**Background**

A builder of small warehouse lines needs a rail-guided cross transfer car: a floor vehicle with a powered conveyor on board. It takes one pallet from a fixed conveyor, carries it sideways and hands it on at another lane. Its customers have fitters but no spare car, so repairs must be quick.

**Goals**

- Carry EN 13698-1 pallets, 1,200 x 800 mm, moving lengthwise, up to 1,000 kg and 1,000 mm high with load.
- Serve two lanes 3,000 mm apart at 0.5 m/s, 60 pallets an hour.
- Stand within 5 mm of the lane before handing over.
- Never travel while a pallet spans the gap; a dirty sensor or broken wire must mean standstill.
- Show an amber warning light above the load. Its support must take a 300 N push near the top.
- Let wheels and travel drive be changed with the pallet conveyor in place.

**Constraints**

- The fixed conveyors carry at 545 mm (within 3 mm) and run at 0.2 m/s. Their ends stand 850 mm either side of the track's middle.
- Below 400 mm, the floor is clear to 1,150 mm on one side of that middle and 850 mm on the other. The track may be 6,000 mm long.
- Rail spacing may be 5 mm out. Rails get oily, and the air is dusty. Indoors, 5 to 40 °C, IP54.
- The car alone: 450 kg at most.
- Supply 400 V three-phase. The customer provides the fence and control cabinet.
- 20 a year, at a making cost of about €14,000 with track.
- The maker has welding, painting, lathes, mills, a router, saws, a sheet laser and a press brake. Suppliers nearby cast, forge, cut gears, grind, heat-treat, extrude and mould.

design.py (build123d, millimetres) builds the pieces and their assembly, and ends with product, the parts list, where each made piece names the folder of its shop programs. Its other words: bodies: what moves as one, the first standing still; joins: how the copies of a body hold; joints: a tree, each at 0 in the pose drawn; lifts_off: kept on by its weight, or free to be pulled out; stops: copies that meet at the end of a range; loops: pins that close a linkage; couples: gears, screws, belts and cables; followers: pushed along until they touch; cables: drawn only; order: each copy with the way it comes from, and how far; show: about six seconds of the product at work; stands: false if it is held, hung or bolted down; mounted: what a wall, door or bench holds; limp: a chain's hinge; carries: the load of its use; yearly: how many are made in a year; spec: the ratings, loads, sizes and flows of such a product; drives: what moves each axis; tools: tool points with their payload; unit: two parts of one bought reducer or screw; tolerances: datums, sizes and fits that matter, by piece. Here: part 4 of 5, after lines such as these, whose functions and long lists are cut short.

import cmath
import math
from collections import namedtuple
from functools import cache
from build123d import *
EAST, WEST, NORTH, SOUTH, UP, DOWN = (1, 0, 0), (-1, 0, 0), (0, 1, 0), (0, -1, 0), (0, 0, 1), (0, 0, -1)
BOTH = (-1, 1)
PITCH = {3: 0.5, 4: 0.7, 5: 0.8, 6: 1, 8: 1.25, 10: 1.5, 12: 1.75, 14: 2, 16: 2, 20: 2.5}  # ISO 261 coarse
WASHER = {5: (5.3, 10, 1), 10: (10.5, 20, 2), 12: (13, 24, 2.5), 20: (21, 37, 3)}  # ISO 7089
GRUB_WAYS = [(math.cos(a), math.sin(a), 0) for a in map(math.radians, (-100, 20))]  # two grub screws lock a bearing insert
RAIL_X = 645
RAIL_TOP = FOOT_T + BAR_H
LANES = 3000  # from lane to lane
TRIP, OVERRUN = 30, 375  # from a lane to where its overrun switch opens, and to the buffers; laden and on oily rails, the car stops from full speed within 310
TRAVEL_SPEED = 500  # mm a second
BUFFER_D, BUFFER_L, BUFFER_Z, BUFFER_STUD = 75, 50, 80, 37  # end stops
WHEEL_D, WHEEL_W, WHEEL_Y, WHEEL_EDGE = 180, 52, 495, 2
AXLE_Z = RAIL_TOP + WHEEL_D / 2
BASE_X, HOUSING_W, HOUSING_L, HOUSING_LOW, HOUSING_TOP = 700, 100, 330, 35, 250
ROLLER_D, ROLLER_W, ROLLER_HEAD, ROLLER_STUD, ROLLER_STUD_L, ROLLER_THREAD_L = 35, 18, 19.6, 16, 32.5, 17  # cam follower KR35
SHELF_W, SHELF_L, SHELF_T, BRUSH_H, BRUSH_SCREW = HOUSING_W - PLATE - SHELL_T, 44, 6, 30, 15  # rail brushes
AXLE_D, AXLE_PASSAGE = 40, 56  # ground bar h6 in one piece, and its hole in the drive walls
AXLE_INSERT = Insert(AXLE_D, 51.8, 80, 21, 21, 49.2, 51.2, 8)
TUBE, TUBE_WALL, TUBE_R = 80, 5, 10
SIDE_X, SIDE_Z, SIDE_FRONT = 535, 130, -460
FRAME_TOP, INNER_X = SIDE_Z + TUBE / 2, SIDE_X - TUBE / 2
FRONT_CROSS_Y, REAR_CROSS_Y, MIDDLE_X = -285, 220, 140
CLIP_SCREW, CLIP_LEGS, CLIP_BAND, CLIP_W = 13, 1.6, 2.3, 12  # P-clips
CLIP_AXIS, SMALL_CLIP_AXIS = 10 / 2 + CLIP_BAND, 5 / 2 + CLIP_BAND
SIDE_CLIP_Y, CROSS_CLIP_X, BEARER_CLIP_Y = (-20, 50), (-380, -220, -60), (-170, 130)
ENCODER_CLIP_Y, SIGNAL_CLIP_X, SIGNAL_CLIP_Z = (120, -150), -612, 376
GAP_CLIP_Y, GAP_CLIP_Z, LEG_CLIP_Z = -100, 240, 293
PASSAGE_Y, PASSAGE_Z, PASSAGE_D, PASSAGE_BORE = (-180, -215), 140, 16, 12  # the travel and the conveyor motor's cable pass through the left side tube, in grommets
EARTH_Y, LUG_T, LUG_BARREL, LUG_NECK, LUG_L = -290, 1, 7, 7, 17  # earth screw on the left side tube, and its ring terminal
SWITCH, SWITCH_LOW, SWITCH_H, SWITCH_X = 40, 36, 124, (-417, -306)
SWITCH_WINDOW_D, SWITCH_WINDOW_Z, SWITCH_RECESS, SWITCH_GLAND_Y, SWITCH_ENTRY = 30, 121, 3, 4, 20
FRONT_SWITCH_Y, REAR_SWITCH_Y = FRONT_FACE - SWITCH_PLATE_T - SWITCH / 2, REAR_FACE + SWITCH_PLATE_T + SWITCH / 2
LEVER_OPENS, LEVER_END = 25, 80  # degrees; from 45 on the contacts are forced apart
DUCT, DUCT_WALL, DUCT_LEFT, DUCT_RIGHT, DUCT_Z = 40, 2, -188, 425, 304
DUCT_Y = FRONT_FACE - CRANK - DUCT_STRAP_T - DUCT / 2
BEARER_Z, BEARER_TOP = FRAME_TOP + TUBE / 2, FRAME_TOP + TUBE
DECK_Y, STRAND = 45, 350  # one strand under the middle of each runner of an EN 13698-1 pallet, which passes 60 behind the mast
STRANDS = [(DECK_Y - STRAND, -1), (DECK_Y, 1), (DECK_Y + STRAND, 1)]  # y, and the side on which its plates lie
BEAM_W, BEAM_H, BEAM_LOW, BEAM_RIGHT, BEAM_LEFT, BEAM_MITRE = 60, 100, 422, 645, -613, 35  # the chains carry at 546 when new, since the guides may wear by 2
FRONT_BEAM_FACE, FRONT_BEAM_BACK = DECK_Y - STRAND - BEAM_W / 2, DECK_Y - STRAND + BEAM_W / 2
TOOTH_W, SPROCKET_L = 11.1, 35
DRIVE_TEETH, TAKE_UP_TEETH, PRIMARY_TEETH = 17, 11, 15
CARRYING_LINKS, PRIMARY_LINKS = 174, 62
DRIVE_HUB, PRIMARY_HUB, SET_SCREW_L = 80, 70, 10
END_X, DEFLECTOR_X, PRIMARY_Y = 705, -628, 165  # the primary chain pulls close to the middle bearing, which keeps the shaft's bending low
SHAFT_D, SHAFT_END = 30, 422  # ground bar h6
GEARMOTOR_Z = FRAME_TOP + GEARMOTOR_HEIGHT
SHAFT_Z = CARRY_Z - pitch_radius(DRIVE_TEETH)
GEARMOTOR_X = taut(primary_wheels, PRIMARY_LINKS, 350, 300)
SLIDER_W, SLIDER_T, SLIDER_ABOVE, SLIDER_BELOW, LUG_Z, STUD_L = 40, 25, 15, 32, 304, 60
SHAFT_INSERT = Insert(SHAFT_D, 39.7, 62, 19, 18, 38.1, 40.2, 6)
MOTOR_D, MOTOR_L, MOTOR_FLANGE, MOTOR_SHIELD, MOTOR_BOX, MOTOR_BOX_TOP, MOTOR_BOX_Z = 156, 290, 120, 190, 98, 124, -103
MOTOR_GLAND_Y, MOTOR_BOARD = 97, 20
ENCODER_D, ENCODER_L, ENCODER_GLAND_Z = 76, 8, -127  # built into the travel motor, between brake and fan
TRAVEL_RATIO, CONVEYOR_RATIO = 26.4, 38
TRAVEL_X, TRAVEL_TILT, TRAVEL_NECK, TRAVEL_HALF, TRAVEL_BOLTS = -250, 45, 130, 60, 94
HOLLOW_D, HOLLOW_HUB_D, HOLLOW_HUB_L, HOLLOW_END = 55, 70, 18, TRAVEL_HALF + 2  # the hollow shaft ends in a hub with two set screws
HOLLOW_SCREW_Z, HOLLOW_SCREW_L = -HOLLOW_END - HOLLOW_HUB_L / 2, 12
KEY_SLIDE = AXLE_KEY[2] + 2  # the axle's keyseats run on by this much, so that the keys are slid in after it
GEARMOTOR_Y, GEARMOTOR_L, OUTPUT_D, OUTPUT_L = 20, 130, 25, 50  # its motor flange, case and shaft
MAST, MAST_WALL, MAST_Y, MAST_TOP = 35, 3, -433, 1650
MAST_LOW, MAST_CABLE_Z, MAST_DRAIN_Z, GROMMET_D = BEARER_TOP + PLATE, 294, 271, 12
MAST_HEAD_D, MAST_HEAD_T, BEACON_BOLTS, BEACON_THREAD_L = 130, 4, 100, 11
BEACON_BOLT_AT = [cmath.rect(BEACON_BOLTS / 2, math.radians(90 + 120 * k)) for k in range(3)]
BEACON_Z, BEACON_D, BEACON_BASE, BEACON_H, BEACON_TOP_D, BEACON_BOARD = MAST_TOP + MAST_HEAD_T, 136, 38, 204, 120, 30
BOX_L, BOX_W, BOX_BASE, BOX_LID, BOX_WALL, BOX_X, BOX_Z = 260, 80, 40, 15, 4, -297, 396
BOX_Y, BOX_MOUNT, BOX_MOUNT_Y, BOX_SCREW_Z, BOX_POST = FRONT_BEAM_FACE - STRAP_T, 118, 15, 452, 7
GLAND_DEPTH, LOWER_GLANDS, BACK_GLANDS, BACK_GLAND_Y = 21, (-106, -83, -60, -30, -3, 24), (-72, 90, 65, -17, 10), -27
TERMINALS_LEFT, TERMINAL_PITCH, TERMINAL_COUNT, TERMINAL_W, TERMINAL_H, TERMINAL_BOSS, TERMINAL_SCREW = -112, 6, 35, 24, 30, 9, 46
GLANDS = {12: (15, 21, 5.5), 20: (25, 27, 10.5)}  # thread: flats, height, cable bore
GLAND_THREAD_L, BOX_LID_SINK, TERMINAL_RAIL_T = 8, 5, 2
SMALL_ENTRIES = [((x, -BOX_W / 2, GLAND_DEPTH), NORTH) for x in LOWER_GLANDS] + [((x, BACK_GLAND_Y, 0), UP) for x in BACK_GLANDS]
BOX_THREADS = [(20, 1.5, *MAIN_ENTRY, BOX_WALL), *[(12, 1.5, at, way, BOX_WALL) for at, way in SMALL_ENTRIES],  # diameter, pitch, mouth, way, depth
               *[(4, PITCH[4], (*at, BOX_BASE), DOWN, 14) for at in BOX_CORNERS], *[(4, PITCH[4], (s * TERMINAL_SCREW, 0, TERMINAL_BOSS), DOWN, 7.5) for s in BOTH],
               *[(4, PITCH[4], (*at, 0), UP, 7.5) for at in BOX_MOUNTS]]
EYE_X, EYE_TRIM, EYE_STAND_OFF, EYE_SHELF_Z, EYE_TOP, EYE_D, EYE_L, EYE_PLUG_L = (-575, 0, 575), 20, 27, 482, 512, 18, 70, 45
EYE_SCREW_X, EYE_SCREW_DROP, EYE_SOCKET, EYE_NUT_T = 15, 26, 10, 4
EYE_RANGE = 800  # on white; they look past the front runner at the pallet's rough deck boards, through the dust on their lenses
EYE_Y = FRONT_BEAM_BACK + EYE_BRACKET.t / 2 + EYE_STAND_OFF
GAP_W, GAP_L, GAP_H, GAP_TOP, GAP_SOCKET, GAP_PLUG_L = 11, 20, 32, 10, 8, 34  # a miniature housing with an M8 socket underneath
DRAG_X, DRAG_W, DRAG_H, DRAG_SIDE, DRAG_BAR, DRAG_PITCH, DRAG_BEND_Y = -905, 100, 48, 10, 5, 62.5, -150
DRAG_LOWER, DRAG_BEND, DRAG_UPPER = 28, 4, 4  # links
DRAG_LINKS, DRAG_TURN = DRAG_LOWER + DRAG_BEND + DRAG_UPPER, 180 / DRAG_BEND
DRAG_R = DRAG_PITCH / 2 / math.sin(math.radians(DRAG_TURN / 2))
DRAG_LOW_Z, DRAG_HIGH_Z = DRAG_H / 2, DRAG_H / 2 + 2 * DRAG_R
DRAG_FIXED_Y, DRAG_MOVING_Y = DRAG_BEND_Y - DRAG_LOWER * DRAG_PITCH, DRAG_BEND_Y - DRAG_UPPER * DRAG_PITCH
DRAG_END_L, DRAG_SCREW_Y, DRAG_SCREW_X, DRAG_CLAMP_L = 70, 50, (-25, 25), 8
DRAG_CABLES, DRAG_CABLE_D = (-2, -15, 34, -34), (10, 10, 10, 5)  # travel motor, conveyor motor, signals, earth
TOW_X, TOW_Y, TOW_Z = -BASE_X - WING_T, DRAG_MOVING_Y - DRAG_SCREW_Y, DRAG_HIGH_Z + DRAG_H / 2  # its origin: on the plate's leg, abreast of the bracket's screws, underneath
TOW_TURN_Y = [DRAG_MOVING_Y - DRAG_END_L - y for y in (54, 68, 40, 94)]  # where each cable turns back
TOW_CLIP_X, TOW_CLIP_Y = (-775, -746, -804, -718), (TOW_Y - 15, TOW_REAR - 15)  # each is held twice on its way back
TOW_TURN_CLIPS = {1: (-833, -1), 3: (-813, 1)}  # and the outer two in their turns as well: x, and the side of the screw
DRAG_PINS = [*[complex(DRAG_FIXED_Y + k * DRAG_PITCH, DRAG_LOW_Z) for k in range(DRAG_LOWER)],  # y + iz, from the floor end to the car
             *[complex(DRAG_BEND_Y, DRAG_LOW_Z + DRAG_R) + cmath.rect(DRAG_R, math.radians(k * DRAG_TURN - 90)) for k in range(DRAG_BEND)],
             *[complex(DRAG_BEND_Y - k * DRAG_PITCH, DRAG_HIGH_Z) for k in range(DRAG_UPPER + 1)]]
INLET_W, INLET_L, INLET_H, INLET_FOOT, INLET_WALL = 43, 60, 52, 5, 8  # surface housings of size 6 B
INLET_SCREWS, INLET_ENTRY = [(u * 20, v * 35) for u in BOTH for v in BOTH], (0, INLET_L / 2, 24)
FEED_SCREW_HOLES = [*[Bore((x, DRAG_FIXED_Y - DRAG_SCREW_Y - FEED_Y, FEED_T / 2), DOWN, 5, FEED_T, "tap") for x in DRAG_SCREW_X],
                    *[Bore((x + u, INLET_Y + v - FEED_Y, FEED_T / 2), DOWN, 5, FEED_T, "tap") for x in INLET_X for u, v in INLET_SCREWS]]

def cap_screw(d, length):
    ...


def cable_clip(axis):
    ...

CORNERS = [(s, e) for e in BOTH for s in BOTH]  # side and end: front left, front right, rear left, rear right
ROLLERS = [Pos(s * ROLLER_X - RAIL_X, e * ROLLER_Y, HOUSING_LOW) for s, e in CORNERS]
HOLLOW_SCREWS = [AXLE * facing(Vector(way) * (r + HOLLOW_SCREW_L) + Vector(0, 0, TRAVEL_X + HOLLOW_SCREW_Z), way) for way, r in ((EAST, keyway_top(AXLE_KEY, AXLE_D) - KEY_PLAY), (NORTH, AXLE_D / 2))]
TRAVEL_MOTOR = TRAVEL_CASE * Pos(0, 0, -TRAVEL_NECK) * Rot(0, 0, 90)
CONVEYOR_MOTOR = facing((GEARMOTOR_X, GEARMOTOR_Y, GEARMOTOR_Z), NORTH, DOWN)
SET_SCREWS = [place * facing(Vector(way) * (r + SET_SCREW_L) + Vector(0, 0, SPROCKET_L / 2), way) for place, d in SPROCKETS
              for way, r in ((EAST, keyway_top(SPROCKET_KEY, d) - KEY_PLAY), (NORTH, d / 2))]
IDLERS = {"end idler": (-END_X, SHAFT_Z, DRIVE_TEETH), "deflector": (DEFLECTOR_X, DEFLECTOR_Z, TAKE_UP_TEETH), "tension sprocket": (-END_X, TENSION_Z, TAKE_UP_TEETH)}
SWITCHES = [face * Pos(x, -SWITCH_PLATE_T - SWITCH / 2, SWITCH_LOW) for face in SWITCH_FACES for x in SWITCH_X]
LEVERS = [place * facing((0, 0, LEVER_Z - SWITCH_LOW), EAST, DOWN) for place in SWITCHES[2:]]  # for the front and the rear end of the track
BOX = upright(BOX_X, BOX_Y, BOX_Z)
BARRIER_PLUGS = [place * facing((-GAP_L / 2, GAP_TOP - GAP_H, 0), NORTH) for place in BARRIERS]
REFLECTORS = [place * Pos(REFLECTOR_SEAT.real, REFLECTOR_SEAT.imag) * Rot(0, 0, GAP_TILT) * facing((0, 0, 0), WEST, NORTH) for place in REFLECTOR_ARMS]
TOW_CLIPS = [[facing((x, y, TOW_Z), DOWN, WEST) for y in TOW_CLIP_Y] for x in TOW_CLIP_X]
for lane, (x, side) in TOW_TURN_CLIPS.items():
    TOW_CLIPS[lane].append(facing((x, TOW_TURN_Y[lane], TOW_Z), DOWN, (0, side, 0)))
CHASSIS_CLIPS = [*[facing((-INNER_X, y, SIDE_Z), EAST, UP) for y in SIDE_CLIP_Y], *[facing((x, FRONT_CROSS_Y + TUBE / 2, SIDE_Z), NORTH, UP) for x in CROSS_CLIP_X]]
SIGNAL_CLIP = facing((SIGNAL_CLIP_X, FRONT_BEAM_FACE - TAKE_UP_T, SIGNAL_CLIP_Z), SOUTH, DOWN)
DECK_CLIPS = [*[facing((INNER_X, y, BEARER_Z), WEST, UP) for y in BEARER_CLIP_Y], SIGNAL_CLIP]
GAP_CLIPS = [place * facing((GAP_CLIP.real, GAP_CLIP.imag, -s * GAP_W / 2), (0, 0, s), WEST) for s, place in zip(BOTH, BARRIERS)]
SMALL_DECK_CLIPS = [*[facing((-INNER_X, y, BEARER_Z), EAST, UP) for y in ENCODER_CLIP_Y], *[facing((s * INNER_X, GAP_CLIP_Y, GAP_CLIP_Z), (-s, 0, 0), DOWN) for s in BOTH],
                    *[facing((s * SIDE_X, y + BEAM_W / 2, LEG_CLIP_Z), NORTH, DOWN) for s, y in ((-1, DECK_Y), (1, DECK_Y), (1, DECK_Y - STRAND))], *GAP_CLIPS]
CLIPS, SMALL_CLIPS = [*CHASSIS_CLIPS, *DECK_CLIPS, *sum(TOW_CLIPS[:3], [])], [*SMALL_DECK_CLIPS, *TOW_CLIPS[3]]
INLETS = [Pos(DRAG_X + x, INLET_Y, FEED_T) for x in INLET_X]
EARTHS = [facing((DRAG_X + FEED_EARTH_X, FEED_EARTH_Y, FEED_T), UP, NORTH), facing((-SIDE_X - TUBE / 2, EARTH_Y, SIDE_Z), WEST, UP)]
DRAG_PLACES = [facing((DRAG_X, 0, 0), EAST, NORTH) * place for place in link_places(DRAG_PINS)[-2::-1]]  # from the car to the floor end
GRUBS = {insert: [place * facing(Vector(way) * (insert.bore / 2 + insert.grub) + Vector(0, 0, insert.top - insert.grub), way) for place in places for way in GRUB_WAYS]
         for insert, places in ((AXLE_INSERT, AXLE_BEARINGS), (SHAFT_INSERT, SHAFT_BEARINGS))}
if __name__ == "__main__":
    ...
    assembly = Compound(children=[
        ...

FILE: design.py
        *[place * cable_clip(SMALL_CLIP_AXIS) for place in SMALL_CLIPS],  # Small cable clip
        *[place * Pos(CLIP_SCREW, 0, CLIP_LEGS) * cap_screw(5, 8) for place in CLIPS + SMALL_CLIPS],  # Clip screw
    ])


# ---------------------------------------------------------------- product

ORANGE, GREEN = "#fb9a24 paint", "#4f8a45 paint"
TRAVEL_DRIVE = (f"helical-bevel gearbox {TRAVEL_RATIO}:1, hollow shaft {AXLE_D} with set screws, with brake motor IEC 80, 0.55 kW, 1400 rpm, 230/400 V, IP55, "
                "spring-applied brake 2.5 N m 24 V, built-in encoder 24 pulses 24 V with complementary tracks, brass EMC glands")
CONVEYOR_DRIVE = f"helical gearbox {CONVEYOR_RATIO}:1, foot mounted, with brake motor IEC 80, 0.75 kW, 1400 rpm, 230/400 V, IP55, spring-applied brake 8 N m 24 V, brass EMC gland"
CARRYING_CHAIN = f"roller chain 12B-1, simplex, straight plates, {CARRYING_LINKS} pitches"
PRIMARY_CHAIN = f"roller chain 12B-1, simplex, straight plates, {PRIMARY_LINKS} pitches"
ENERGY_CHAIN = f"energy chain 80 x 38 inside, bend radius 80, {DRAG_LINKS} links, with dividers, end brackets and strain relief"
LIMIT_SWITCH = "roller lever limit switch EN 50041, metal, two positively opened break contacts, 24 V, IP67"
BEACON_UNIT = "rotating mirror beacon, amber, 24 V 25 W, IP65"
BOX_UNIT = "die-cast terminal box 260 x 80 x 55, IP66, with gasket and tapped entries"


def made(name, finish=ORANGE, material="mild steel S235"):
    return {name: {"folder": name.lower().replace(" ", "_").replace("-", "_"), "material": material, "finish": finish}}


def unit(bought, material, finish, grams, *threads):
    return {"bought": bought, "material": material, "finish": finish, "grams": grams, **({"threads": list(threads)} if threads else {})}


def thread(male, d, pitch, start, way, length):
    return {"male": male, "d": d, "pitch": pitch, "from": list(start), "to": list(Vector(start) + Vector(way) * length)}


def black(size):
    return {"bought": size, "finish": "black zinc flake"}


def sprocket_unit(teeth, bore, hub, grams):
    return unit(f"sprocket 12B-1, {teeth} teeth, bore {bore}, keyway 8, teeth hardened", "steel C45", "steel", grams,
                *[thread(False, 6, 1, Vector(way) * hub / 2 + Vector(0, 0, SPROCKET_L / 2), -Vector(way), (hub - bore) / 2) for way in (EAST, NORTH)])


def flange_bearing(name, bought, insert, housing, outer, inner):
    seats = [thread(False, insert.grub, PITCH[insert.grub], Vector(way) * insert.rim / 2 + Vector(0, 0, insert.top - insert.grub), -Vector(way), (insert.rim - insert.bore) / 2) for way in GRUB_WAYS]
    return {f"{name} bearing housing": unit(bought, "cast iron", "#2b3036 paint", housing), f"{name} bearing outer ring": unit(bought, "bearing steel 100Cr6 with rubber seals", "grey steel", outer),
            f"{name} bearing inner ring": unit(bought, "bearing steel 100Cr6", "bright steel", inner, *seats), f"{name} grub screw": black(f"ISO4026 M{insert.grub}x{insert.grub}")}


def gearmotor(name, bought, motor_scale, case, output):
    parts = {"motor housing": ("aluminium", ORANGE, 2900), "motor stator": ("copper wire on electrical steel", "copper", round(3900 * motor_scale)),
             "motor rotor": ("steel C45", "steel", round(2200 * motor_scale)), "motor bearings": ("bearing steel 100Cr6", "bright steel", 210), "motor cowl": ("mild steel", ORANGE, 480),
             "brake magnet": ("mild steel S235", "zinc steel", 1360), "brake disc": ("steel hub, aluminium disc with linings", "black linings", 144),
             "gear input": ("case-hardening steel 16MnCr5", "steel", 260), "gear output": ("case-hardening steel 16MnCr5", "steel", *output), "gear case": ("cast iron", ORANGE, *case)}
    return {f"{name} {part}": unit(bought, *facts) for part, facts in parts.items()}


PIECES = {
    **{name: facts for group, finish in (
        (("Rail foot", "Stop plate", "Stop rib", "Feed plate"), GREEN),
        (("Flag", "Overrun cam", "Energy chain plate", "Towing arm", "Left side tube", "Right side tube", "Front cross tube", "Rear cross tube", "Middle tube", "Motor plate", "Torque fork", "Idle wall", "Drive wall",
          "Housing shell", "Drive shell", "Housing pad", "Roller block", "Brush shelf", "Bumper", "Torque arm", "Left bearer", "Right bearer", "Leg", "Front beam", "Chain beam", "Take-up plate", "Head plate",
          "Beam end", "Tension lug", "Tension block", "Chain guard", "Guard post", "Guard foot", "Mast foot", "Mast", "Mast head", "Switch plate", "Overrun plate", "Cable duct", "Duct strap", "Box strap",
          "Photocell bracket", "Barrier plate", "Reflector arm"), ORANGE))
       for piece in group for name, facts in made(piece, finish).items()},
    **made("Idle wheel", "steel", "steel C45"), **made("Driven wheel", "steel", "steel C45"), **made("Wheel pin", "blackened steel", "steel C45"),
    **made("Drive axle", "steel", "steel C45"), **made("Conveyor shaft", "steel", "steel C45"), **made("Rail bar", GREEN, "structural steel S355"),
    **made("Bearing spacer", "blackened steel"), **made("Outer spacer", "blackened steel"), **made("Axle cap", "blackened steel"), **made("Idler spacer", "blackened steel", "steel C45"),
    **made("Top guide", "black plastic", "HDPE"), **made("Return guide", "black plastic", "HDPE"),

    "Buffer": unit("rubber buffer 75 x 50, one stud M12 x 37", "rubber NR", "black rubber", 390, thread(True, 12, PITCH[12], (0, 0, 0), DOWN, BUFFER_STUD)),
    **{name: unit(f"heavy-duty connector size 6 B, EMC surface housing, {insert}, IP65", "aluminium", "bright aluminium", 260, thread(False, 20, 1.5, INLET_ENTRY, SOUTH, INLET_WALL))
       for name, insert in (("Floor motor connector", "coded insert 6 pins and earth, 500 V 16 A"), ("Floor signal connector", "insert 24 pins and earth, 250 V 10 A"))},
    "Energy chain link": unit(ENERGY_CHAIN, "PA6-GF30", "black plastic", 80),
    "Energy chain fixed end": unit(ENERGY_CHAIN, "PA6-GF30", "black plastic", 85),
    "Energy chain moving end": unit(ENERGY_CHAIN, "PA6-GF30", "black plastic", 85),
    "Rail brush": unit("block brush 50 x 24 x 30, two M5 inserts", "PA6", "black plastic", 25, *[thread(False, 5, PITCH[5], (s * BRUSH_SCREW, 0, 0), DOWN, 11) for s in BOTH]),
    "Guide roller stud": unit("cam follower bearing KR35, sealed", "bearing steel 100Cr6", "steel", 105, thread(True, 16, 1.5, (0, 0, ROLLER_STUD_L), DOWN, ROLLER_THREAD_L)),
    "Guide roller": unit("cam follower bearing KR35, sealed", "bearing steel 100Cr6", "blackened steel", 70),
    "Wheel bearing outer ring": {"bought": "BEARING 6205"}, "Wheel bearing inner ring": {"bought": "BEARING 6205"},  # to be ordered sealed, 6205-2RS
    "Circlip": {**unit("bore circlip DIN 472 52 x 2", "spring steel", "blackened steel", 8), "flexible": True},
    **{name: unit("parallel key DIN6885 A 12 x 8 x 50, steel C45", "steel C45", "steel", 36) for name in ("Gearbox key", "Wheel key")},
    "Sprocket key": unit("parallel key DIN6885 A 8 x 7 x 40, steel C45", "steel C45", "steel", 17),
    "Axle bearing lock washer": unit("wedge-lock washer pair DIN 25201-4 M14", "steel", "zinc steel", 5),
    "Shaft bearing lock washer": unit("wedge-lock washer pair DIN 25201-4 M10", "steel", "zinc steel", 2),
    **flange_bearing("Axle", "four-bolt flange bearing UCF208, bore 40, locked by grub screws", AXLE_INSERT, 1280, 341, 279),
    **flange_bearing("Shaft", "two-bolt flange bearing FLCTE30, bore 30, locked by grub screws", SHAFT_INSERT, 380, 170, 140),
    **gearmotor("Travel", TRAVEL_DRIVE, 1, (9500, *[thread(False, 8, PITCH[8], (TRAVEL_HALF, p.real, p.imag), WEST, 16) for p in (cmath.rect(TRAVEL_BOLTS / 2, k * math.pi / 2) for k in range(4))]),
                (3400, *[thread(False, 8, PITCH[8], Vector(way) * HOLLOW_HUB_D / 2 + Vector(0, 0, HOLLOW_SCREW_Z), -Vector(way), (HOLLOW_HUB_D - AXLE_D) / 2) for way in (EAST, NORTH)])),
    "Travel encoder": unit(TRAVEL_DRIVE, "PBT-GF30", "black plastic", 50),
    **gearmotor("Conveyor", CONVEYOR_DRIVE, 1.2, (8200,), (1600,)),
    "Post plug": unit("ribbed plug for square tube 35 x 35 x 3", "LDPE", "black plastic", 7),
    "Torque bush": unit("rubber-metal bush 10 x 25 x 24", "steel sleeves with rubber NR", "blackened steel", 35),
    "Drive sprocket": sprocket_unit(DRIVE_TEETH, SHAFT_D, DRIVE_HUB, 1400),
    "Shaft sprocket": sprocket_unit(PRIMARY_TEETH, SHAFT_D, PRIMARY_HUB, 980),
    "Motor sprocket": sprocket_unit(PRIMARY_TEETH, OUTPUT_D, PRIMARY_HUB, 1040),
    **{name + part: unit(f"idler sprocket 12B-1, {teeth} teeth, with sealed ball bearing, bore 16", material, finish, weight)
       for name, teeth, grams in (("End idler", DRIVE_TEETH, 620), ("Take-up idler", TAKE_UP_TEETH, 230))
       for part, material, finish, weight in (("", "steel C45", "blackened steel", grams), (" inner ring", "bearing steel 100Cr6", "bright steel", 50))},
    "Carrying chain": unit(CARRYING_CHAIN, "steel", "blackened steel", 4350), "Primary chain": unit(PRIMARY_CHAIN, "steel", "blackened steel", 1550),
    "Beacon base": unit(BEACON_UNIT, "PA6-GF30", "black plastic", 520, *[thread(False, 5, PITCH[5], (p.real, p.imag, 0), UP, BEACON_THREAD_L) for p in BEACON_BOLT_AT]),
    "Beacon dome": unit(BEACON_UNIT, "PC", "#c8460a clear plastic", 260), "Beacon mirror": unit(BEACON_UNIT, "aluminium", "chrome", 40), "Beacon lamp": unit(BEACON_UNIT, "glass", "clear", 15),
    "Beacon dome lock": unit(BEACON_UNIT, "stainless steel 304", "bright steel", 2),
    "Tube grommet": unit(f"rubber grommet for a {PASSAGE_D} mm hole, {PASSAGE_D} x {PASSAGE_BORE}, {TUBE_WALL} mm panel", "rubber", "black rubber", 1.5),
    **{name: unit(f"rubber grommet for a 12 mm hole, 12 x 5.5, {wall} mm panel", "rubber", "black rubber", 1) for name, wall in (("Mast grommet", MAST_WALL), ("Beacon grommet", MAST_HEAD_T))},
    "Position switch": unit("inductive proximity sensor 40 x 40 x 124, range 20, 24 V, IP67", "PBT-GF30", "#f58a2a plastic", 210, thread(False, 20, 1.5, (0, SWITCH_GLAND_Y, SWITCH_H), DOWN, 12)),
    "Overrun switch": unit(LIMIT_SWITCH, "aluminium", "dark grey paint", 300, thread(False, 20, 1.5, (0, SWITCH_GLAND_Y, SWITCH_H), DOWN, 12)), "Overrun switch lever": unit(LIMIT_SWITCH, "steel", "zinc steel", 60),
    **{name: unit(f"nickel-plated brass EMC gland M{d} x 1.5 for a tapped entry, with a contact spring all round the screen, IP68", "brass", "nickel", grams, thread(True, d, 1.5, (0, 0, 0), DOWN, GLAND_THREAD_L))
       for name, d, grams in (("Large gland", 20, 42), ("Connector gland", 20, 42), ("Encoder gland", 12, 15))},
    "Switch gland": unit("nylon gland M20 x 1.5 with reducing seal, cable 4 to 8 mm, IP68", "PA6", "light grey plastic", 12, thread(True, 20, 1.5, (0, 0, 0), DOWN, GLAND_THREAD_L)),
    "Small gland": unit("nylon gland M12 x 1.5 for a tapped entry, IP68", "PA6", "light grey plastic", 4, thread(True, 12, 1.5, (0, 0, 0), DOWN, GLAND_THREAD_L)),
    "Terminal box": unit(BOX_UNIT, "aluminium", "#b4c3d6 paint", 480, *[thread(False, *facts) for facts in BOX_THREADS]), "Terminal box lid": unit(BOX_UNIT, "aluminium", "#b4c3d6 paint", 260),
    "Terminals": unit("row of mini terminal blocks 2.5 mm2, 24 A, on a rail TS15", "PA6", "grey plastic", 150),
    "Photocell": unit(f"diffuse photoelectric sensor M18 x 1, range {EYE_RANGE}, 24 V, M12 socket, IP67", "brass", "nickel", 60, thread(True, EYE_D, 1, (0, 0, 0), DOWN, EYE_L), thread(True, 12, 1, (0, 0, -EYE_L), DOWN, EYE_SOCKET)),
    "Photocell nut": unit("panel nut M18 x 1", "brass", "nickel", 7, thread(False, EYE_D, 1, (0, 0, 0), UP, EYE_NUT_T)),
    "Photocell plug": unit("circular cable plug M12 A, 4 pins, straight, keyed", "PA6", "black plastic", 15, thread(False, 12, 1, (0, 0, 0), DOWN, EYE_SOCKET)),
    "Gap barrier": unit("retro-reflective photoelectric sensor 11 x 20 x 32, polarised, range 0 to 4 m, on while lit, 24 V, M8 socket, IP67", "PBT-GF30", "black plastic", 12,
                        thread(True, 8, 1, (-GAP_L / 2, GAP_TOP - GAP_H, 0), SOUTH, GAP_SOCKET)),
    "Barrier plug": unit("circular cable plug M8, 4 pins, straight, keyed", "PA6", "black plastic", 6, thread(False, 8, 1, (0, 0, 0), DOWN, GAP_SOCKET)),
    "Reflector": unit("prism reflector 20 x 60, two holes 50 apart", "acrylic", "#8a1410 plastic", 8),
    "Cable clip": unit("rubber-lined steel cable clamp 10 x 12, for one screw M5", "steel", "zinc steel", 6),
    "Small cable clip": unit("rubber-lined steel cable clamp 5 x 12, for one screw M5", "steel", "zinc steel", 4),
    "Earth terminal": unit("crimp ring terminal 6 mm2 for M5", "copper", "tin", 2),
    "Earth washer": unit("serrated contact washer for M5, 5.3 x 10 x 1", "spring steel", "zinc steel", 0.4),

    **{name: black(f"ISO4762 {size}") for size, names in {
        "M3x12": ("Reflector screw with nylon patch",), "M3x16": ("Barrier screw with thread lock",), "M5x20": ("Reflector arm screw with thread lock",),
        "M4x8": ("Terminal rail screw",), "M4x12": ("Box screw",), "M5x8": ("Photocell bracket screw with thread lock", "Clip screw"), "M5x10": ("Energy chain screw with thread lock", "Feed plate screw"),
        "M5x12": ("Guard screw with thread lock", "Duct screw with thread lock", "Box strap screw with thread lock", "Switch plate screw with thread lock", "Barrier plate screw with thread lock"), "M5x14": ("Beacon screw",),
        "M5x16": ("Brush screw with thread lock",), "M8x20": ("Plate screw", "Wheel screw with thread lock"), "M8x25": ("Torque arm screw with thread lock",),
        "M10x25": ("Deck screw", "Shaft bearing screw"), "M10x45": ("Gearmotor screw",), "M10x55": ("Torque bolt",), "M14x35": ("Axle bearing screw",)}.items() for name in names},
    "Lid screw": {"bought": "ISO4762 M4x20"}, "Earth screw": {"bought": "ISO4762 M5x8"}, "Switch screw with thread lock": {"bought": "ISO4762 M5x30"},
    "Set screw": black("ISO4026 M6x10"), "Gearbox set screw with thread lock": black(f"ISO4026 M8x{HOLLOW_SCREW_L}"),
    "Top guide screw with thread lock": black("ISO10642 M4x10"), "Return guide screw with thread lock": black("ISO10642 M4x10"),
    "Axle screw with thread lock": {"bought": "ISO4017 M12x30"}, "Idler bolt with thread lock": black("ISO4017 M16x55"), "Tension bolt": black("ISO4017 M16x80"),
    "Tension stud with thread lock": black(f"ROD M8x{STUD_L}"), "Tension nut": black("ISO7040 M8"), "Plate nut": black("ISO7040 M8"), "Buffer nut": {"bought": "ISO7040 M12"}, "Pin nut": black("ISO7040 M20"),
    "Guide roller nut with thread lock": black("ISO4032 M16x1.5"), **{name: {"bought": "ISO7040 M10"} for name in ("Torque nut", "Gearmotor nut", "Deck nut")},
    "Pin washer": {"bought": "ISO7089 M20"}, "Gearmotor washer": {"bought": "ISO7089 M10"}, "Torque washer": {"bought": "ISO7089 M10"}, "Switch plate washer": {"bought": "ISO7089 M5"},
}


def copies(name, first, last=None):
    """Name-1 to Name-first, or Name-first to Name-last."""
    return [f"{name}-{k}" for k in (range(first, last + 1) if last else range(1, first + 1))]


def one(*names, k=1):
    return [f"{name}-{k}" for name in names]


def put(names, way=UP, travel=120):
    return {"put": [names] if isinstance(names, str) else names, "from": list(way), "travel": travel}


def group(name, *steps):
    return {"group": name, "steps": list(steps)}


def screwed_in(name, places, k):
    """The two set screws of hub k, each along its own axis."""
    return [put(f"{name}-{n + 1}", Plane(places[n]).z_dir, 40) for n in (2 * k - 2, 2 * k - 1)]


def clipped(places):
    """Each of these clips, and then its screw."""
    steps = []
    for place in places:
        k, way = (CLIPS + SMALL_CLIPS).index(place) + 1, Plane(place).z_dir
        steps += [put(f"Cable clip-{k}" if k <= len(CLIPS) else f"Small cable clip-{k - len(CLIPS)}", way, 25), put(f"Clip screw-{k}", way, 25)]
    return steps


def motor_parts(name, *parts):
    return [f"{name} {part}-1" for part in parts]


FIXED, TURNING = ("gear case", "motor housing", "motor stator", "motor bearings", "motor cowl", "brake magnet"), ("motor rotor", "brake disc", "gear input")
EARTH_PARTS = ("Earth washer", "Earth terminal", "Earth screw")
BEAMS = ["Front beam-1", "Chain beam-1", "Chain beam-2"]
HOUSING_WALLS, HOUSING_SHELLS = copies("Idle wall", 2) + copies("Drive wall", 2), copies("Housing shell", 2) + copies("Drive shell", 2)
SIDE_TUBES, BEARERS = one("Left side tube", "Right side tube"), one("Left bearer", "Right bearer")
IDLER_COPIES = [(f"{kind} {k + 1}", piece, first + k, 3 * n + k + 1, y, side, *IDLERS[kind][:2])  # body, piece, copy, spacer, place
                for n, (kind, piece, first) in enumerate((("end idler", "End idler", 1), ("deflector", "Take-up idler", 1), ("tension sprocket", "Take-up idler", 4))) for k, (y, side) in enumerate(STRANDS)]


def track_steps():
    steps = []
    for k in (1, 2):
        steps += [group(f"rail {k}", put(f"Rail foot-{k}"), put(f"Rail bar-{k}"), put([f"Stop plate-{k}", f"Stop plate-{k + 2}"]),
                        put(copies("Stop rib", 2 * k - 1, 2 * k) + copies("Stop rib", 2 * k + 3, 2 * k + 4))), put(f"@rail {k}")]
    for k, (_, e) in enumerate(CORNERS, 1):
        steps += [put(f"Buffer-{k}", (0, -e, 0)), put(f"Buffer nut-{k}", (0, e, 0))]
    return steps + [put(copies("Flag", 2) + copies("Overrun cam", 2))]


def chassis_steps():
    steps = [put("Front cross tube-1"), put("Middle tube-1"), put("Rear cross tube-1"), put("Left side tube-1", WEST), put("Right side tube-1", EAST), put("Motor plate-1"), put(copies("Torque fork", 2), NORTH)]
    for k, ((s, _), wall, shell) in enumerate(zip(CORNERS, HOUSING_WALLS, HOUSING_SHELLS), 1):
        steps += [group(f"housing {k}", put(wall), put(f"Housing pad-{k}", (-s, 0, 0)), put(shell, (s, 0, 0)), put(f"Brush shelf-{k}", DOWN)), put(f"@housing {k}", (s, 0, 0))]
    return steps + [put(copies("Roller block", 2), WEST), put("Bumper-1", SOUTH), put("Bumper-2", NORTH)]


def running_gear_steps():
    steps = [put(copies("Rail brush", 4), DOWN), put(copies("Brush screw with thread lock", 8), UP, 220)]
    for k in (1, 2, 3, 4):
        steps += [put(one("Guide roller stud", "Guide roller", k=k), DOWN), put(f"Guide roller nut with thread lock-{k}", UP, 25)]
    for k, s in enumerate(BOTH, 1):
        out, back, first, second = (s, 0, 0), (-s, 0, 0), 2 * k - 1, 2 * k
        steps += [group(f"idle wheel {k}", put(f"Idle wheel-{k}"), put(one("Wheel bearing outer ring", "Wheel bearing inner ring", k=first), out), put(f"Outer spacer-{k}", out), put(f"Bearing spacer-{second}", out),
                        put(one("Wheel bearing outer ring", "Wheel bearing inner ring", k=second), out), put(f"Circlip-{k}", out), put(f"Bearing spacer-{first}", back)),
                  put(f"@idle wheel {k}", UP, 260), put(f"Wheel pin-{k}", out, 160), put(f"Pin washer-{k}", back, 60), put(f"Pin nut-{k}", back, 60)]
    for k, s in enumerate(BOTH, 1):
        back = (-s, 0, 0)
        steps += [put(one("Axle bearing housing", "Axle bearing outer ring", "Axle bearing inner ring", k=k), back, 60),
                  put(copies("Axle bearing lock washer", 4 * k - 3, 4 * k), back, 40), put(copies("Axle bearing screw", 4 * k - 3, 4 * k), back, 60), put(f"Driven wheel-{k}", DOWN, 200)]
    steps += [group("travel drive", put(motor_parts("Travel", *FIXED, *TURNING, "encoder", "gear output")),
                    group("torque arm", put("Torque arm-1"), put("Torque bush-1", EAST)), put("@torque arm", EAST), put(copies("Torque arm screw with thread lock", 4), EAST)),
              put("@travel drive", UP, 300), put("Torque washer-2", EAST, 40), put("Torque bolt-1", EAST), put("Torque washer-1", WEST, 40), put("Torque nut-1", WEST, 40),
              put("Drive axle-1", EAST, 2 * BASE_X), {"put": ["Gearbox key-1"], "path": [[-KEY_SLIDE, 0, 0], [0, 0, 20], [0, 120, 0], [0, 0, 300]]}]
    for k, s in enumerate(BOTH, 1):
        out = (s, 0, 0)
        steps += [put(f"Wheel key-{k}", out), put(f"Axle cap-{k}", out), put(f"Axle screw with thread lock-{k}", out), put(copies("Wheel screw with thread lock", 3 * k - 2, 3 * k), out),
                  *screwed_in("Axle grub screw", GRUBS[AXLE_INSERT], k)]
    return steps + screwed_in("Gearbox set screw with thread lock", HOLLOW_SCREWS, 1)


def deck_steps():
    steps = [group("deck frame", put("Left bearer-1"), put([f"Leg-{k}" for k in (1, 3, 5)]), put(BEAMS), put([f"Leg-{k}" for k in (2, 4, 6)], DOWN), put("Right bearer-1", DOWN),
                   put(copies("Beam end", 3), EAST), put(copies("Head plate", 3), EAST),
                   *[put(f"{piece}-{k}", (0, side, 0), 60) for piece in ("Take-up plate", "Tension lug") for k, (_, side) in enumerate(STRANDS, 1)],
                   group("mast", put("Mast foot-1"), put("Mast-1"), put("Mast head-1")), put("@mast", SOUTH)), put("@deck frame"),
             put(copies("Return guide", 3), WEST, 1400), put(copies("Return guide screw with thread lock", 15)), put(copies("Top guide", 3)), put(copies("Top guide screw with thread lock", 15))]
    for k, (_, side) in enumerate(STRANDS, 1):
        steps += [group(f"tensioner {k}", put(f"Tension block-{k}"), put(f"Tension stud with thread lock-{k}", DOWN)), put(f"@tensioner {k}", UP, 260)]
    for _, piece, k, n, _, side, _, _ in IDLER_COPIES:
        way = (0, -side, 0)
        steps += [group(f"idler {n}", put(f"Idler bolt with thread lock-{n}" if n < 7 else f"Tension bolt-{n - 6}"), put(one(piece, piece + " inner ring", k=k), (0, side, 0)), put(f"Idler spacer-{n}", (0, side, 0))),
                  put(f"@idler {n}", way, 90)]

    def bearing(k):
        return [put(one("Shaft bearing housing", "Shaft bearing outer ring", "Shaft bearing inner ring", k=k), (0, STRANDS[k - 1][1], 0), 460), *screwed_in("Shaft grub screw", GRUBS[SHAFT_INSERT], k)]

    def keyed(k, name, way):
        return [put(f"Sprocket key-{k}"), put(name, way, 500), *screwed_in("Set screw", SET_SCREWS, k)]

    return steps + [put(copies("Tension nut", 3), DOWN, 40),
                    group("head shaft", put("Conveyor shaft-1"), *keyed(2, "Drive sprocket-2", SOUTH), *bearing(2), *keyed(4, "Shaft sprocket-1", NORTH), *keyed(3, "Drive sprocket-3", NORTH), *bearing(3),
                          *keyed(1, "Drive sprocket-1", SOUTH), *bearing(1)), put("@head shaft", UP, 150),
                    *[put(copies(name, *span), way, 50) for name in ("Shaft bearing lock washer", "Shaft bearing screw") for span, way in (((1, 2), SOUTH), ((3, 6), NORTH))],
                    *[{"put": [f"Carrying chain-{k}"], "in_place": "threaded"} for k in (1, 2, 3)]]


def switch_steps():
    steps = []
    for k, (plate, parts, way) in enumerate((("Switch plate-1", ["Position switch"], SOUTH), ("Overrun plate-1", ["Overrun switch", "Overrun switch lever"], NORTH)), 1):
        steps += [put(plate, way, 60), *[put(copies(name, 2 * k - 1, 2 * k), way, 40) for name in ("Switch plate washer", "Switch plate screw with thread lock")],
                  *[put(one(*parts, k=n), way, 60) for n in (1, 2)], put(copies("Switch screw with thread lock", 8 * k - 7, 8 * k), way, 60)]
    return steps + [put(copies("Switch gland", 4), UP, 40), put(copies("Tube grommet", 2), WEST, 20), put(copies("Tube grommet", 3, 4), EAST, 20), *clipped(CHASSIS_CLIPS), *[put(f"{name}-2", WEST, 30) for name in EARTH_PARTS]]


def barrier_steps():
    steps = []
    for k, (s, plug, reflector) in enumerate(zip(BOTH, BARRIER_PLUGS, REFLECTORS), 1):
        out, pair = (s, 0, 0), (2 * k - 1, 2 * k)
        steps += [put(f"Barrier plate-{k}", out, 40), put(copies("Barrier plate screw with thread lock", *pair), out, 40), put(f"Gap barrier-{k}", out, 40), put(copies("Barrier screw with thread lock", *pair), out, 40),
                  put(f"Barrier plug-{k}", -Plane(plug).z_dir, 20), put(f"Reflector arm-{k}", out, 40), put(copies("Reflector arm screw with thread lock", *pair), out, 40),
                  put(f"Reflector-{k}", Plane(reflector).z_dir, 20), put(copies("Reflector screw with nylon patch", *pair), Plane(reflector).z_dir, 20)]
    return steps


def fitting_steps():
    return [group("guard", put("Guard foot-1"), put("Guard post-1"), put("Chain guard-1", SOUTH)), {"put": ["@guard"], "path": [[0, 0, 5], [0, 50, 0], [-50, 0, 0], [0, 0, 450]]}, put(copies("Guard screw with thread lock", 4), UP, 20), put("Post plug-1", UP, 30),
            *barrier_steps(), *clipped(DECK_CLIPS + SMALL_DECK_CLIPS),
            group("duct", put("Cable duct-1"), put(copies("Duct strap", 2), NORTH)), put("@duct", SOUTH, 200), put(copies("Duct screw with thread lock", 2), SOUTH, 40),
            put(copies("Photocell bracket", 3), NORTH, 60), put(copies("Photocell bracket screw with thread lock", 6), NORTH, 60),
            put(copies("Photocell", 3)), put(copies("Photocell nut", 3), DOWN, 70), put(copies("Photocell nut", 4, 6), UP, 50), put(copies("Photocell plug", 3), DOWN, 30),
            group("box", put("Terminal box-1"), put(copies("Box strap", 2), NORTH), put(copies("Box screw", 4), NORTH), put("Terminals-1", SOUTH), put(copies("Terminal rail screw", 2), SOUTH),
                  put("Large gland-1", WEST), put(copies("Small gland", len(LOWER_GLANDS)), DOWN), put([*copies("Small gland", len(LOWER_GLANDS) + 1, len(SMALL_ENTRIES) - 1), "Encoder gland-1"], NORTH)),
            put("@box", SOUTH), put(copies("Box strap screw with thread lock", 2), SOUTH), put("Terminal box lid-1", SOUTH), put(copies("Lid screw", 4), SOUTH),
            put("Mast grommet-1", EAST, 20), put("Beacon grommet-1", UP, 20),
            put(one("Beacon base", "Beacon dome", "Beacon dome lock", "Beacon mirror", "Beacon lamp")), put(copies("Beacon screw", 3), DOWN),
            group("towing plate", put("Energy chain plate-1"), put("Towing arm-1", WEST, 260), *clipped(sum(TOW_CLIPS, []))),
            put("@towing plate", WEST), put(copies("Plate screw", 2), WEST, 40), {"put": copies("Plate nut", 2), "path": [[15, 0, 0], [0, 0, 80]]}]


ORDER = [*track_steps(),
         group("car", group("chassis", *chassis_steps()), put("@chassis"), *switch_steps(), *running_gear_steps(),
               group("conveyor drive", put(motor_parts("Conveyor", *FIXED, *TURNING, "gear output")), put("Motor sprocket-1", NORTH), *screwed_in("Set screw", SET_SCREWS, 5)), put("@conveyor drive", UP, 250),
               put(copies("Gearmotor screw", 4)), put(copies("Gearmotor washer", 4), DOWN), put(copies("Gearmotor nut", 4), DOWN),
               group("deck", *deck_steps()), put("@deck", UP, 400), put(copies("Deck screw", 4)), put(copies("Deck nut", 4), DOWN),
               {"put": ["Primary chain-1"], "in_place": "threaded"}, *fitting_steps()),
         put("@car", UP, 300),
         group("energy chain", put("Feed plate-1"), put([*copies("Floor motor connector", 2), *one("Floor signal connector", "Energy chain fixed end")]), put(copies("Feed plate screw", len(FEED_SCREW_HOLES))),
               put(copies("Connector gland", 3), NORTH, 20), *[put(name) for name in one(*EARTH_PARTS)],
               *[{"put": [name], "in_place": "opened"} for name in [*copies("Energy chain link", DRAG_LINKS)[::-1], "Energy chain moving end-1"]]),
         put("@energy chain", WEST, 300), put(copies("Energy chain screw with thread lock", 2), DOWN, 40)]


def in_order(steps):
    return [name for step in steps for name in (in_order(step["steps"]) if "group" in step else step["put"]) if not name.startswith("@")]


DRAG_BODIES = [f"energy chain {k}" for k in range(1, DRAG_LINKS + 1)]
BODIES = {
    "drive axle": [*one("Drive axle", "Gearbox key", "Travel gear output"), *copies("Axle grub screw", 4), *copies("Wheel screw with thread lock", 6),
                   *[c for name in ("Gearbox set screw with thread lock", "Wheel key", "Driven wheel", "Axle cap", "Axle screw with thread lock", "Axle bearing inner ring") for c in copies(name, 2)]],
    "travel rotor": motor_parts("Travel", *TURNING),
    **{f"idle wheel {k}": [f"Idle wheel-{k}", f"Circlip-{k}", f"Outer spacer-{k}", *copies("Wheel bearing outer ring", 2 * k - 1, 2 * k)] for k in (1, 2)},
    **{f"guide roller {k}": [f"Guide roller-{k}"] for k in (1, 2, 3, 4)},
    **{f"overrun lever {k}": [f"Overrun switch lever-{k}"] for k in (1, 2)},
    "conveyor shaft": [*one("Conveyor shaft", "Shaft sprocket"), *copies("Sprocket key", 4), *copies("Drive sprocket", 3), *copies("Set screw", 8), *copies("Shaft bearing inner ring", 3), *copies("Shaft grub screw", 6)],
    "conveyor output": [*one("Conveyor gear output", "Motor sprocket"), *copies("Set screw", 9, 10)],
    "conveyor rotor": motor_parts("Conveyor", *TURNING),
    **{body: [f"{piece}-{k}"] for body, piece, k, *_ in IDLER_COPIES},
    **{body: [f"Energy chain link-{k}"] for k, body in enumerate(DRAG_BODIES, 1)},
}
CAR = [name for step in ORDER if step.get("group") == "car" for name in in_order(step["steps"]) if not any(name in body for body in BODIES.values())]
CAR += ["Energy chain moving end-1", *copies("Energy chain screw with thread lock", 2)]

# MAG welds of 3 to 4 mm: fillets, and butt welds where faces lie flush; the rail bars are stitched to their feet
WELDS = [
    *[(f"Rail bar-{k}", f"Rail foot-{k}") for k in (1, 2)], *[(f"Stop plate-{k}", f"Rail foot-{2 - k % 2}") for k in (1, 2, 3, 4)],
    *[(f"Stop rib-{2 * k - n}", other) for k in (1, 2, 3, 4) for n in (0, 1) for other in (f"Stop plate-{k}", f"Rail foot-{2 - k % 2}")],
    *[(cross, other) for cross in one("Front cross tube", "Rear cross tube") for other in (*SIDE_TUBES, "Middle tube-1")],
    *[("Motor plate-1", other) for other in one("Middle tube", "Rear cross tube", "Right side tube")], *[(fork, "Rear cross tube-1") for fork in copies("Torque fork", 2)],
    *zip(HOUSING_SHELLS, HOUSING_WALLS), *[(f"{piece}-{k}", wall) for k, wall in enumerate(HOUSING_WALLS, 1) for piece in ("Housing pad", "Brush shelf")],
    *zip(copies("Brush shelf", 4), HOUSING_SHELLS), *[(f"Housing pad-{k + 1}", SIDE_TUBES[k % 2]) for k in range(4)],
    *[pair for sides in (HOUSING_WALLS, HOUSING_SHELLS) for pair in zip(copies("Roller block", 2), sides[::2])],
    *[(f"Bumper-{k // 2 + 1}", wall) for k, wall in enumerate(HOUSING_WALLS)],
    *[(f"Leg-{k + 1}", other) for k in range(6) for other in (BEARERS[k % 2], BEAMS[k // 2])],
    *[(f"{piece}-{k}", beam) for k, beam in enumerate(BEAMS, 1) for piece in ("Take-up plate", "Head plate", "Beam end")],
    *[(f"{piece}-{k}", f"{plate}-{k}") for k in (1, 2, 3) for piece, plate in (("Tension lug", "Take-up plate"), ("Head plate", "Beam end"))],
    ("Chain guard-1", "Guard post-1"), ("Guard post-1", "Guard foot-1"), ("Mast foot-1", "Left bearer-1"), ("Mast-1", "Mast foot-1"), ("Mast-1", "Mast head-1"), *[(strap, "Cable duct-1") for strap in copies("Duct strap", 2)],
    ("Towing arm-1", "Energy chain plate-1"),
]
JOINS = [*[[*pair, "weld"] for pair in WELDS], ["Torque bush-1", "Torque arm-1", "press"], ["Post plug-1", "Guard post-1", "press"], ["Mast grommet-1", "Mast-1", "snap"], ["Beacon grommet-1", "Mast head-1", "snap"],
         *[[f"Wheel bearing outer ring-{k}", f"Idle wheel-{(k + 1) // 2}", "press"] for k in (1, 2, 3, 4)], *[[name, "Left side tube-1", "snap"] for name in copies("Tube grommet", 4)]]


def hinge(name, at, axis, moves=None):
    return {"name": name, "type": "hinge", "on": "car", "moves": moves or name, "at": list(at), "axis": list(axis)}


def drag_turns(pitches):
    """How far each pivot of the energy chain is bent, from the car on, when the car has gone so many pitches to the front."""
    t = DRAG_TURN
    first = math.degrees(math.asin(DRAG_R / DRAG_PITCH - sum(math.sin(math.radians(k * t)) for k in range(1, DRAG_BEND)) / 2))
    bend = [first, t - first, *[t] * (DRAG_BEND - 2), t - first, first] if pitches % 2 else [t / 2, *[t] * (DRAG_BEND - 1), t / 2]
    return ([0] * (DRAG_UPPER + pitches // 2) + bend + [0] * DRAG_LINKS)[:DRAG_LINKS + 1]


def crossing(pitches):
    """One pitch of the way to the front lane: the energy chain rolls, and its floor end stays."""
    turns = {body: round(now - drawn, 3) for body, now, before, drawn in zip(DRAG_BODIES, drag_turns(pitches), drag_turns(pitches - 1), drag_turns(0)) if now != before}
    return {"move": {"travel": -pitches * DRAG_PITCH, **turns}, "seconds": DRAG_PITCH / TRAVEL_SPEED, "steady": True}


def laid(corners, radius, body="car"):
    """Points and directions of a cable that runs straight from corner to corner and bends round each."""
    corners = [Vector(c) for c in corners]
    ways = [(b - a).normalized() for a, b in zip(corners, corners[1:])]
    points = [(corners[0], ways[0])]
    for corner, come, go in zip(corners[1:], ways, ways[1:]):
        half = math.radians(come.get_angle(go)) / 2
        cut, apex = radius * math.tan(half), corner + (go - come).normalized() * radius * (1 / math.cos(half) - 1)
        points += [(corner - come * cut, come), *([(apex, (come + go).normalized())] if half > 0.5 else []), (corner + go * cut, go)]
    return [[body, [round(v, 2) for v in at], [round(v, 4) for v in way]] for at, way in points + [(corners[-1], ways[-1])]]


def spot(place, *at):
    return (place * Pos(*at)).position


def trailing(lane, *corners):
    """A cable from the feed plate through the energy chain, back through its clips under the towing arm, and on over the car."""
    x, turn_y = DRAG_X + DRAG_CABLES[lane], TOW_TURN_Y[lane]
    start = [spot(INLETS[lane], *Vector(INLET_ENTRY) + Vector(0, y, 0)) for y in (-INLET_L / 2, GLANDS[20][1] + 2)] if lane < 3 else in_terminal(0, 2)[::-1]
    through = [["track", list(at), list(NORTH)] for at in (*start, *[(x, DRAG_FIXED_Y - y, DRAG_LOW_Z) for y in (DRAG_END_L + 2, DRAG_END_L / 2)])]
    through += [[body, list(spot(place, 0, 0, DRAG_CABLES[lane])), list(Plane(place).x_dir)] for body, place in zip(DRAG_BODIES, DRAG_PLACES)][::-1]
    back_x, back_z = TOW_CLIP_X[lane], TOW_Z - DRAG_CABLE_D[lane] / 2 - CLIP_BAND
    out = [(x, DRAG_MOVING_Y - DRAG_END_L - 10, DRAG_HIGH_Z), (x, turn_y, back_z)] if lane in TOW_TURN_CLIPS else [(x, turn_y, DRAG_HIGH_Z)]
    return through + laid([(x, DRAG_MOVING_Y - DRAG_END_L / 2, DRAG_HIGH_Z), *out, (back_x, turn_y, back_z), (back_x, TOW_CLIP_Y[1] + 45, back_z), *corners], 34)


def through_tube(lane, reach):
    """A motor cable goes high over the rail, into the left side tube, and so far beyond it."""
    return [(x, PASSAGE_Y[lane], PASSAGE_Z) for x in (-SIDE_X - TUBE / 2 - 30, reach - INNER_X)]


def in_terminal(k, reach):
    return [spot(EARTHS[k], x, 0, WASHER[5][2] + LUG_BARREL / 2 - 0.2) for x in (LUG_L + reach, LUG_NECK + 2)]


def to_motor(place, reach, z=MOTOR_BOX_Z):
    return [spot(place, x, MOTOR_GLAND_Y, z) for x in (MOTOR_BOX / 2 + reach, MOTOR_BOARD)]


def from_box(k, drop):
    """From a terminal down through the gland under it."""
    return [spot(BOX, LOWER_GLANDS[k], y, GLAND_DEPTH) for y in (-TERMINAL_W / 2, -BOX_W / 2 - drop)]


def from_back(k, reach):
    return [spot(BOX, BACK_GLANDS[k], y, z) for y, z in ((-TERMINAL_W / 2 + 1.5, 25), (BACK_GLAND_Y, 25), (BACK_GLAND_Y, -reach))]


def to_switch(k, rise):
    return [spot(SWITCHES[k], 0, SWITCH_GLAND_Y, SWITCH_H + z) for z in (rise, -SWITCH_ENTRY)]


def to_photocell(k, z):
    return [(EYE_X[k], EYE_Y, z), (EYE_X[k], EYE_Y, EYE_TOP - EYE_L - 30)]


def through_duct(u, v, reach):
    """One of the duct's four lanes, to the front or rear (u) and below or above (v), and so far beyond its right end."""
    return [(x, DUCT_Y + 8 * u, DUCT_Z + 8 * v) for x in (DUCT_LEFT - 25, DUCT_RIGHT + reach)]


def into_duct(k, u, v, reach):
    return [*from_box(k, BOX_Z - BOX_W / 2 - DUCT_Z - 8 * v), *through_duct(u, v, reach)]


def overrun_run(k, side):
    z, x = BEARER_Z + 2.5 * side, INNER_X - CLIP_AXIS
    return [*into_duct(4 - k, side, -1, 42 - 8 * side), (x, BEARER_CLIP_Y[0] - 45 + 8 * side, z), (x, BEARER_CLIP_Y[1] + 50, z), (x - 15, REAR_SWITCH_Y - 30 + 10 * side, 235 + 10 * side), *to_switch(2 + k, 85 + 10 * side)]


def to_barrier(k):
    """Along the bearer's inner edge, behind the middle leg, and up the barrier's plate."""
    s, y, clip, plug = BOTH[k], DECK_Y + BEAM_W / 2 + SMALL_CLIP_AXIS, spot(GAP_CLIPS[k], 0, 0, SMALL_CLIP_AXIS), spot(BARRIER_PLUGS[k], 0, 0, -24)
    return [*[(s * (INNER_X - SMALL_CLIP_AXIS), GAP_CLIP_Y + v * 30, GAP_CLIP_Z) for v in BOTH], (s * (INNER_X - 25), y, LEG_CLIP_Z), (s * (SIDE_X + 30), y, LEG_CLIP_Z), (s * 670, y + 55, 340),
            clip + (clip - plug), plug]


LOW_RUN = SIDE_Z - TUBE / 2 - 18  # the conveyor motor's cable passes under the middle tube
EYE_RUN = FRONT_BEAM_BACK + SMALL_CLIP_AXIS
CABLES = [
    (10, "black rubber", trailing(0, *through_tube(0, 42), (42 - INNER_X, PASSAGE_Y[0] + 60, PASSAGE_Z), (CLIP_AXIS - INNER_X, SIDE_CLIP_Y[0] - 40, SIDE_Z),
                                  (CLIP_AXIS - INNER_X, SIDE_CLIP_Y[1] + 40, SIDE_Z), (-400, 150, 190), *to_motor(TRAVEL_MOTOR, 65))),
    (10, "black rubber", trailing(1, *through_tube(1, 20), (CROSS_CLIP_X[0] - 25, FRONT_CROSS_Y + TUBE / 2 + CLIP_AXIS, SIDE_Z), (CROSS_CLIP_X[-1] + 50, FRONT_CROSS_Y + TUBE / 2 + CLIP_AXIS, SIDE_Z),
                                  (70, -200, LOW_RUN), *to_motor(CONVEYOR_MOTOR, GEARMOTOR_Z - MOTOR_BOX / 2 - LOW_RUN))),
    (10, "light grey rubber", trailing(2, (-815, -300, 280), (-750, -392, 345), (-680, -392, 362), *[spot(SIGNAL_CLIP, 0, y, CLIP_AXIS) for y in (-25, 25)],
                                       spot(BOX, -BOX_L / 2 - 40, 0, GLAND_DEPTH), spot(BOX, TERMINALS_LEFT, 0, GLAND_DEPTH))),
    (5, "light grey rubber", laid([*from_box(0, 50), (-450, MAST_Y, MAST_CABLE_Z), (-SIDE_X - 8, MAST_Y, MAST_CABLE_Z), (-SIDE_X - 8, MAST_Y, 600), (-SIDE_X, MAST_Y, 900), (-SIDE_X, MAST_Y, BEACON_Z + BEACON_BOARD)], 17)),
    (5, "light grey rubber", laid([*from_box(1, 90), *to_switch(0, 65)], 40)),
    (5, "light grey rubber", laid([*from_box(2, 45), *to_switch(1, 100)], 40)),
    (5, "light grey rubber", laid(overrun_run(1, -1), 18)),
    (5, "light grey rubber", laid(overrun_run(0, 1), 18)),
    (5, "light grey rubber", laid([*from_back(2, 45), spot(BOX, BACK_GLANDS[2], DUCT_Z + 8 - BOX_Z, -45), (BOX_X + BACK_GLANDS[2], DUCT_Y + 8, DUCT_Z + 8), through_duct(1, 1, 22)[1],
                                   (DUCT_RIGHT + 22, EYE_RUN, LEG_CLIP_Z), (625, EYE_RUN, LEG_CLIP_Z), (625, EYE_Y, 350), *to_photocell(2, 362)], 16.5)),
    (5, "light grey rubber", laid([*from_back(0, EYE_Y - BOX_Y), *to_photocell(0, BOX_Z + BACK_GLAND_Y - 20)], 16.5)),
    (5, "light grey rubber", laid([*from_back(1, EYE_Y - BOX_Y), *to_photocell(1, BOX_Z + BACK_GLAND_Y)], 16.5)),
    (5, "#9ac81e rubber", trailing(3, *in_terminal(1, 50))),
    (5, "light grey rubber", laid([*from_back(4, 70), (-420, -265, 285), (SMALL_CLIP_AXIS - INNER_X, ENCODER_CLIP_Y[1] - 45, BEARER_Z), (SMALL_CLIP_AXIS - INNER_X, ENCODER_CLIP_Y[0] + 30, BEARER_Z),
                                   *to_motor(TRAVEL_MOTOR, 45, ENCODER_GLAND_Z)], 16.5)),
    (5, "light grey rubber", laid([*from_back(3, 55), (-420, -262, 315), *to_barrier(0)], 16.5)),
    (5, "light grey rubber", laid([*into_duct(5, -1, 1, 55), *to_barrier(1)], 16.5)),
]

product = {
    "name": "Rail-guided cross transfer conveyor car",
    "yearly": 20,
    "pieces": PIECES,
    "bodies": {"track": copies("Rail foot", 2), "car": CAR, **BODIES},
    "joins": JOINS,
    "joints": [
        {"name": "travel", "type": "slide", "on": "track", "moves": "car", "at": [0, 0, RAIL_TOP], "axis": list(NORTH), "range": [-LANES - OVERRUN, OVERRUN], "lifts_off": True},
        hinge("conveyor", (END_X, 0, SHAFT_Z), NORTH, "conveyor shaft"),
        hinge("drive axle", (0, WHEEL_Y, AXLE_Z), WEST),
        hinge("travel rotor", TRAVEL_MOTOR.position, Plane(TRAVEL_MOTOR).z_dir),
        hinge("conveyor output", (GEARMOTOR_X, PRIMARY_Y, GEARMOTOR_Z), NORTH),
        hinge("conveyor rotor", CONVEYOR_MOTOR.position, NORTH),
        *[hinge(f"idle wheel {k}", (s * RAIL_X, -WHEEL_Y, AXLE_Z), WEST) for k, s in enumerate(BOTH, 1)],
        *[hinge(f"guide roller {k}", spot(place, 0, 0, -ROLLER_HEAD / 2), UP) for k, place in enumerate(ROLLERS, 1)],  # they turn only while they touch the rail
        *[{**hinge(f"overrun lever {k}", place.position, way), "range": [0, LEVER_END]} for k, (place, way) in enumerate(zip(LEVERS, (EAST, WEST)), 1)],
        *[hinge(body, (x, y, z), NORTH) for body, _, _, _, y, _, x, z in IDLER_COPIES],
        # The energy chain runs from the car, link by link, to its end on the feed plate, where the loop closes
        *[{**hinge(body, (DRAG_X, pin.real, pin.imag), WEST), "on": before, "range": [-turn, DRAG_TURN - turn], "limp": True}
          for before, body, pin, turn in zip(["car", *DRAG_BODIES], DRAG_BODIES, DRAG_PINS[::-1], drag_turns(0))],
    ],
    "loops": [{"between": [DRAG_BODIES[-1], "track"], "at": [DRAG_X, DRAG_FIXED_Y, DRAG_LOW_Z], "axis": list(WEST)}],
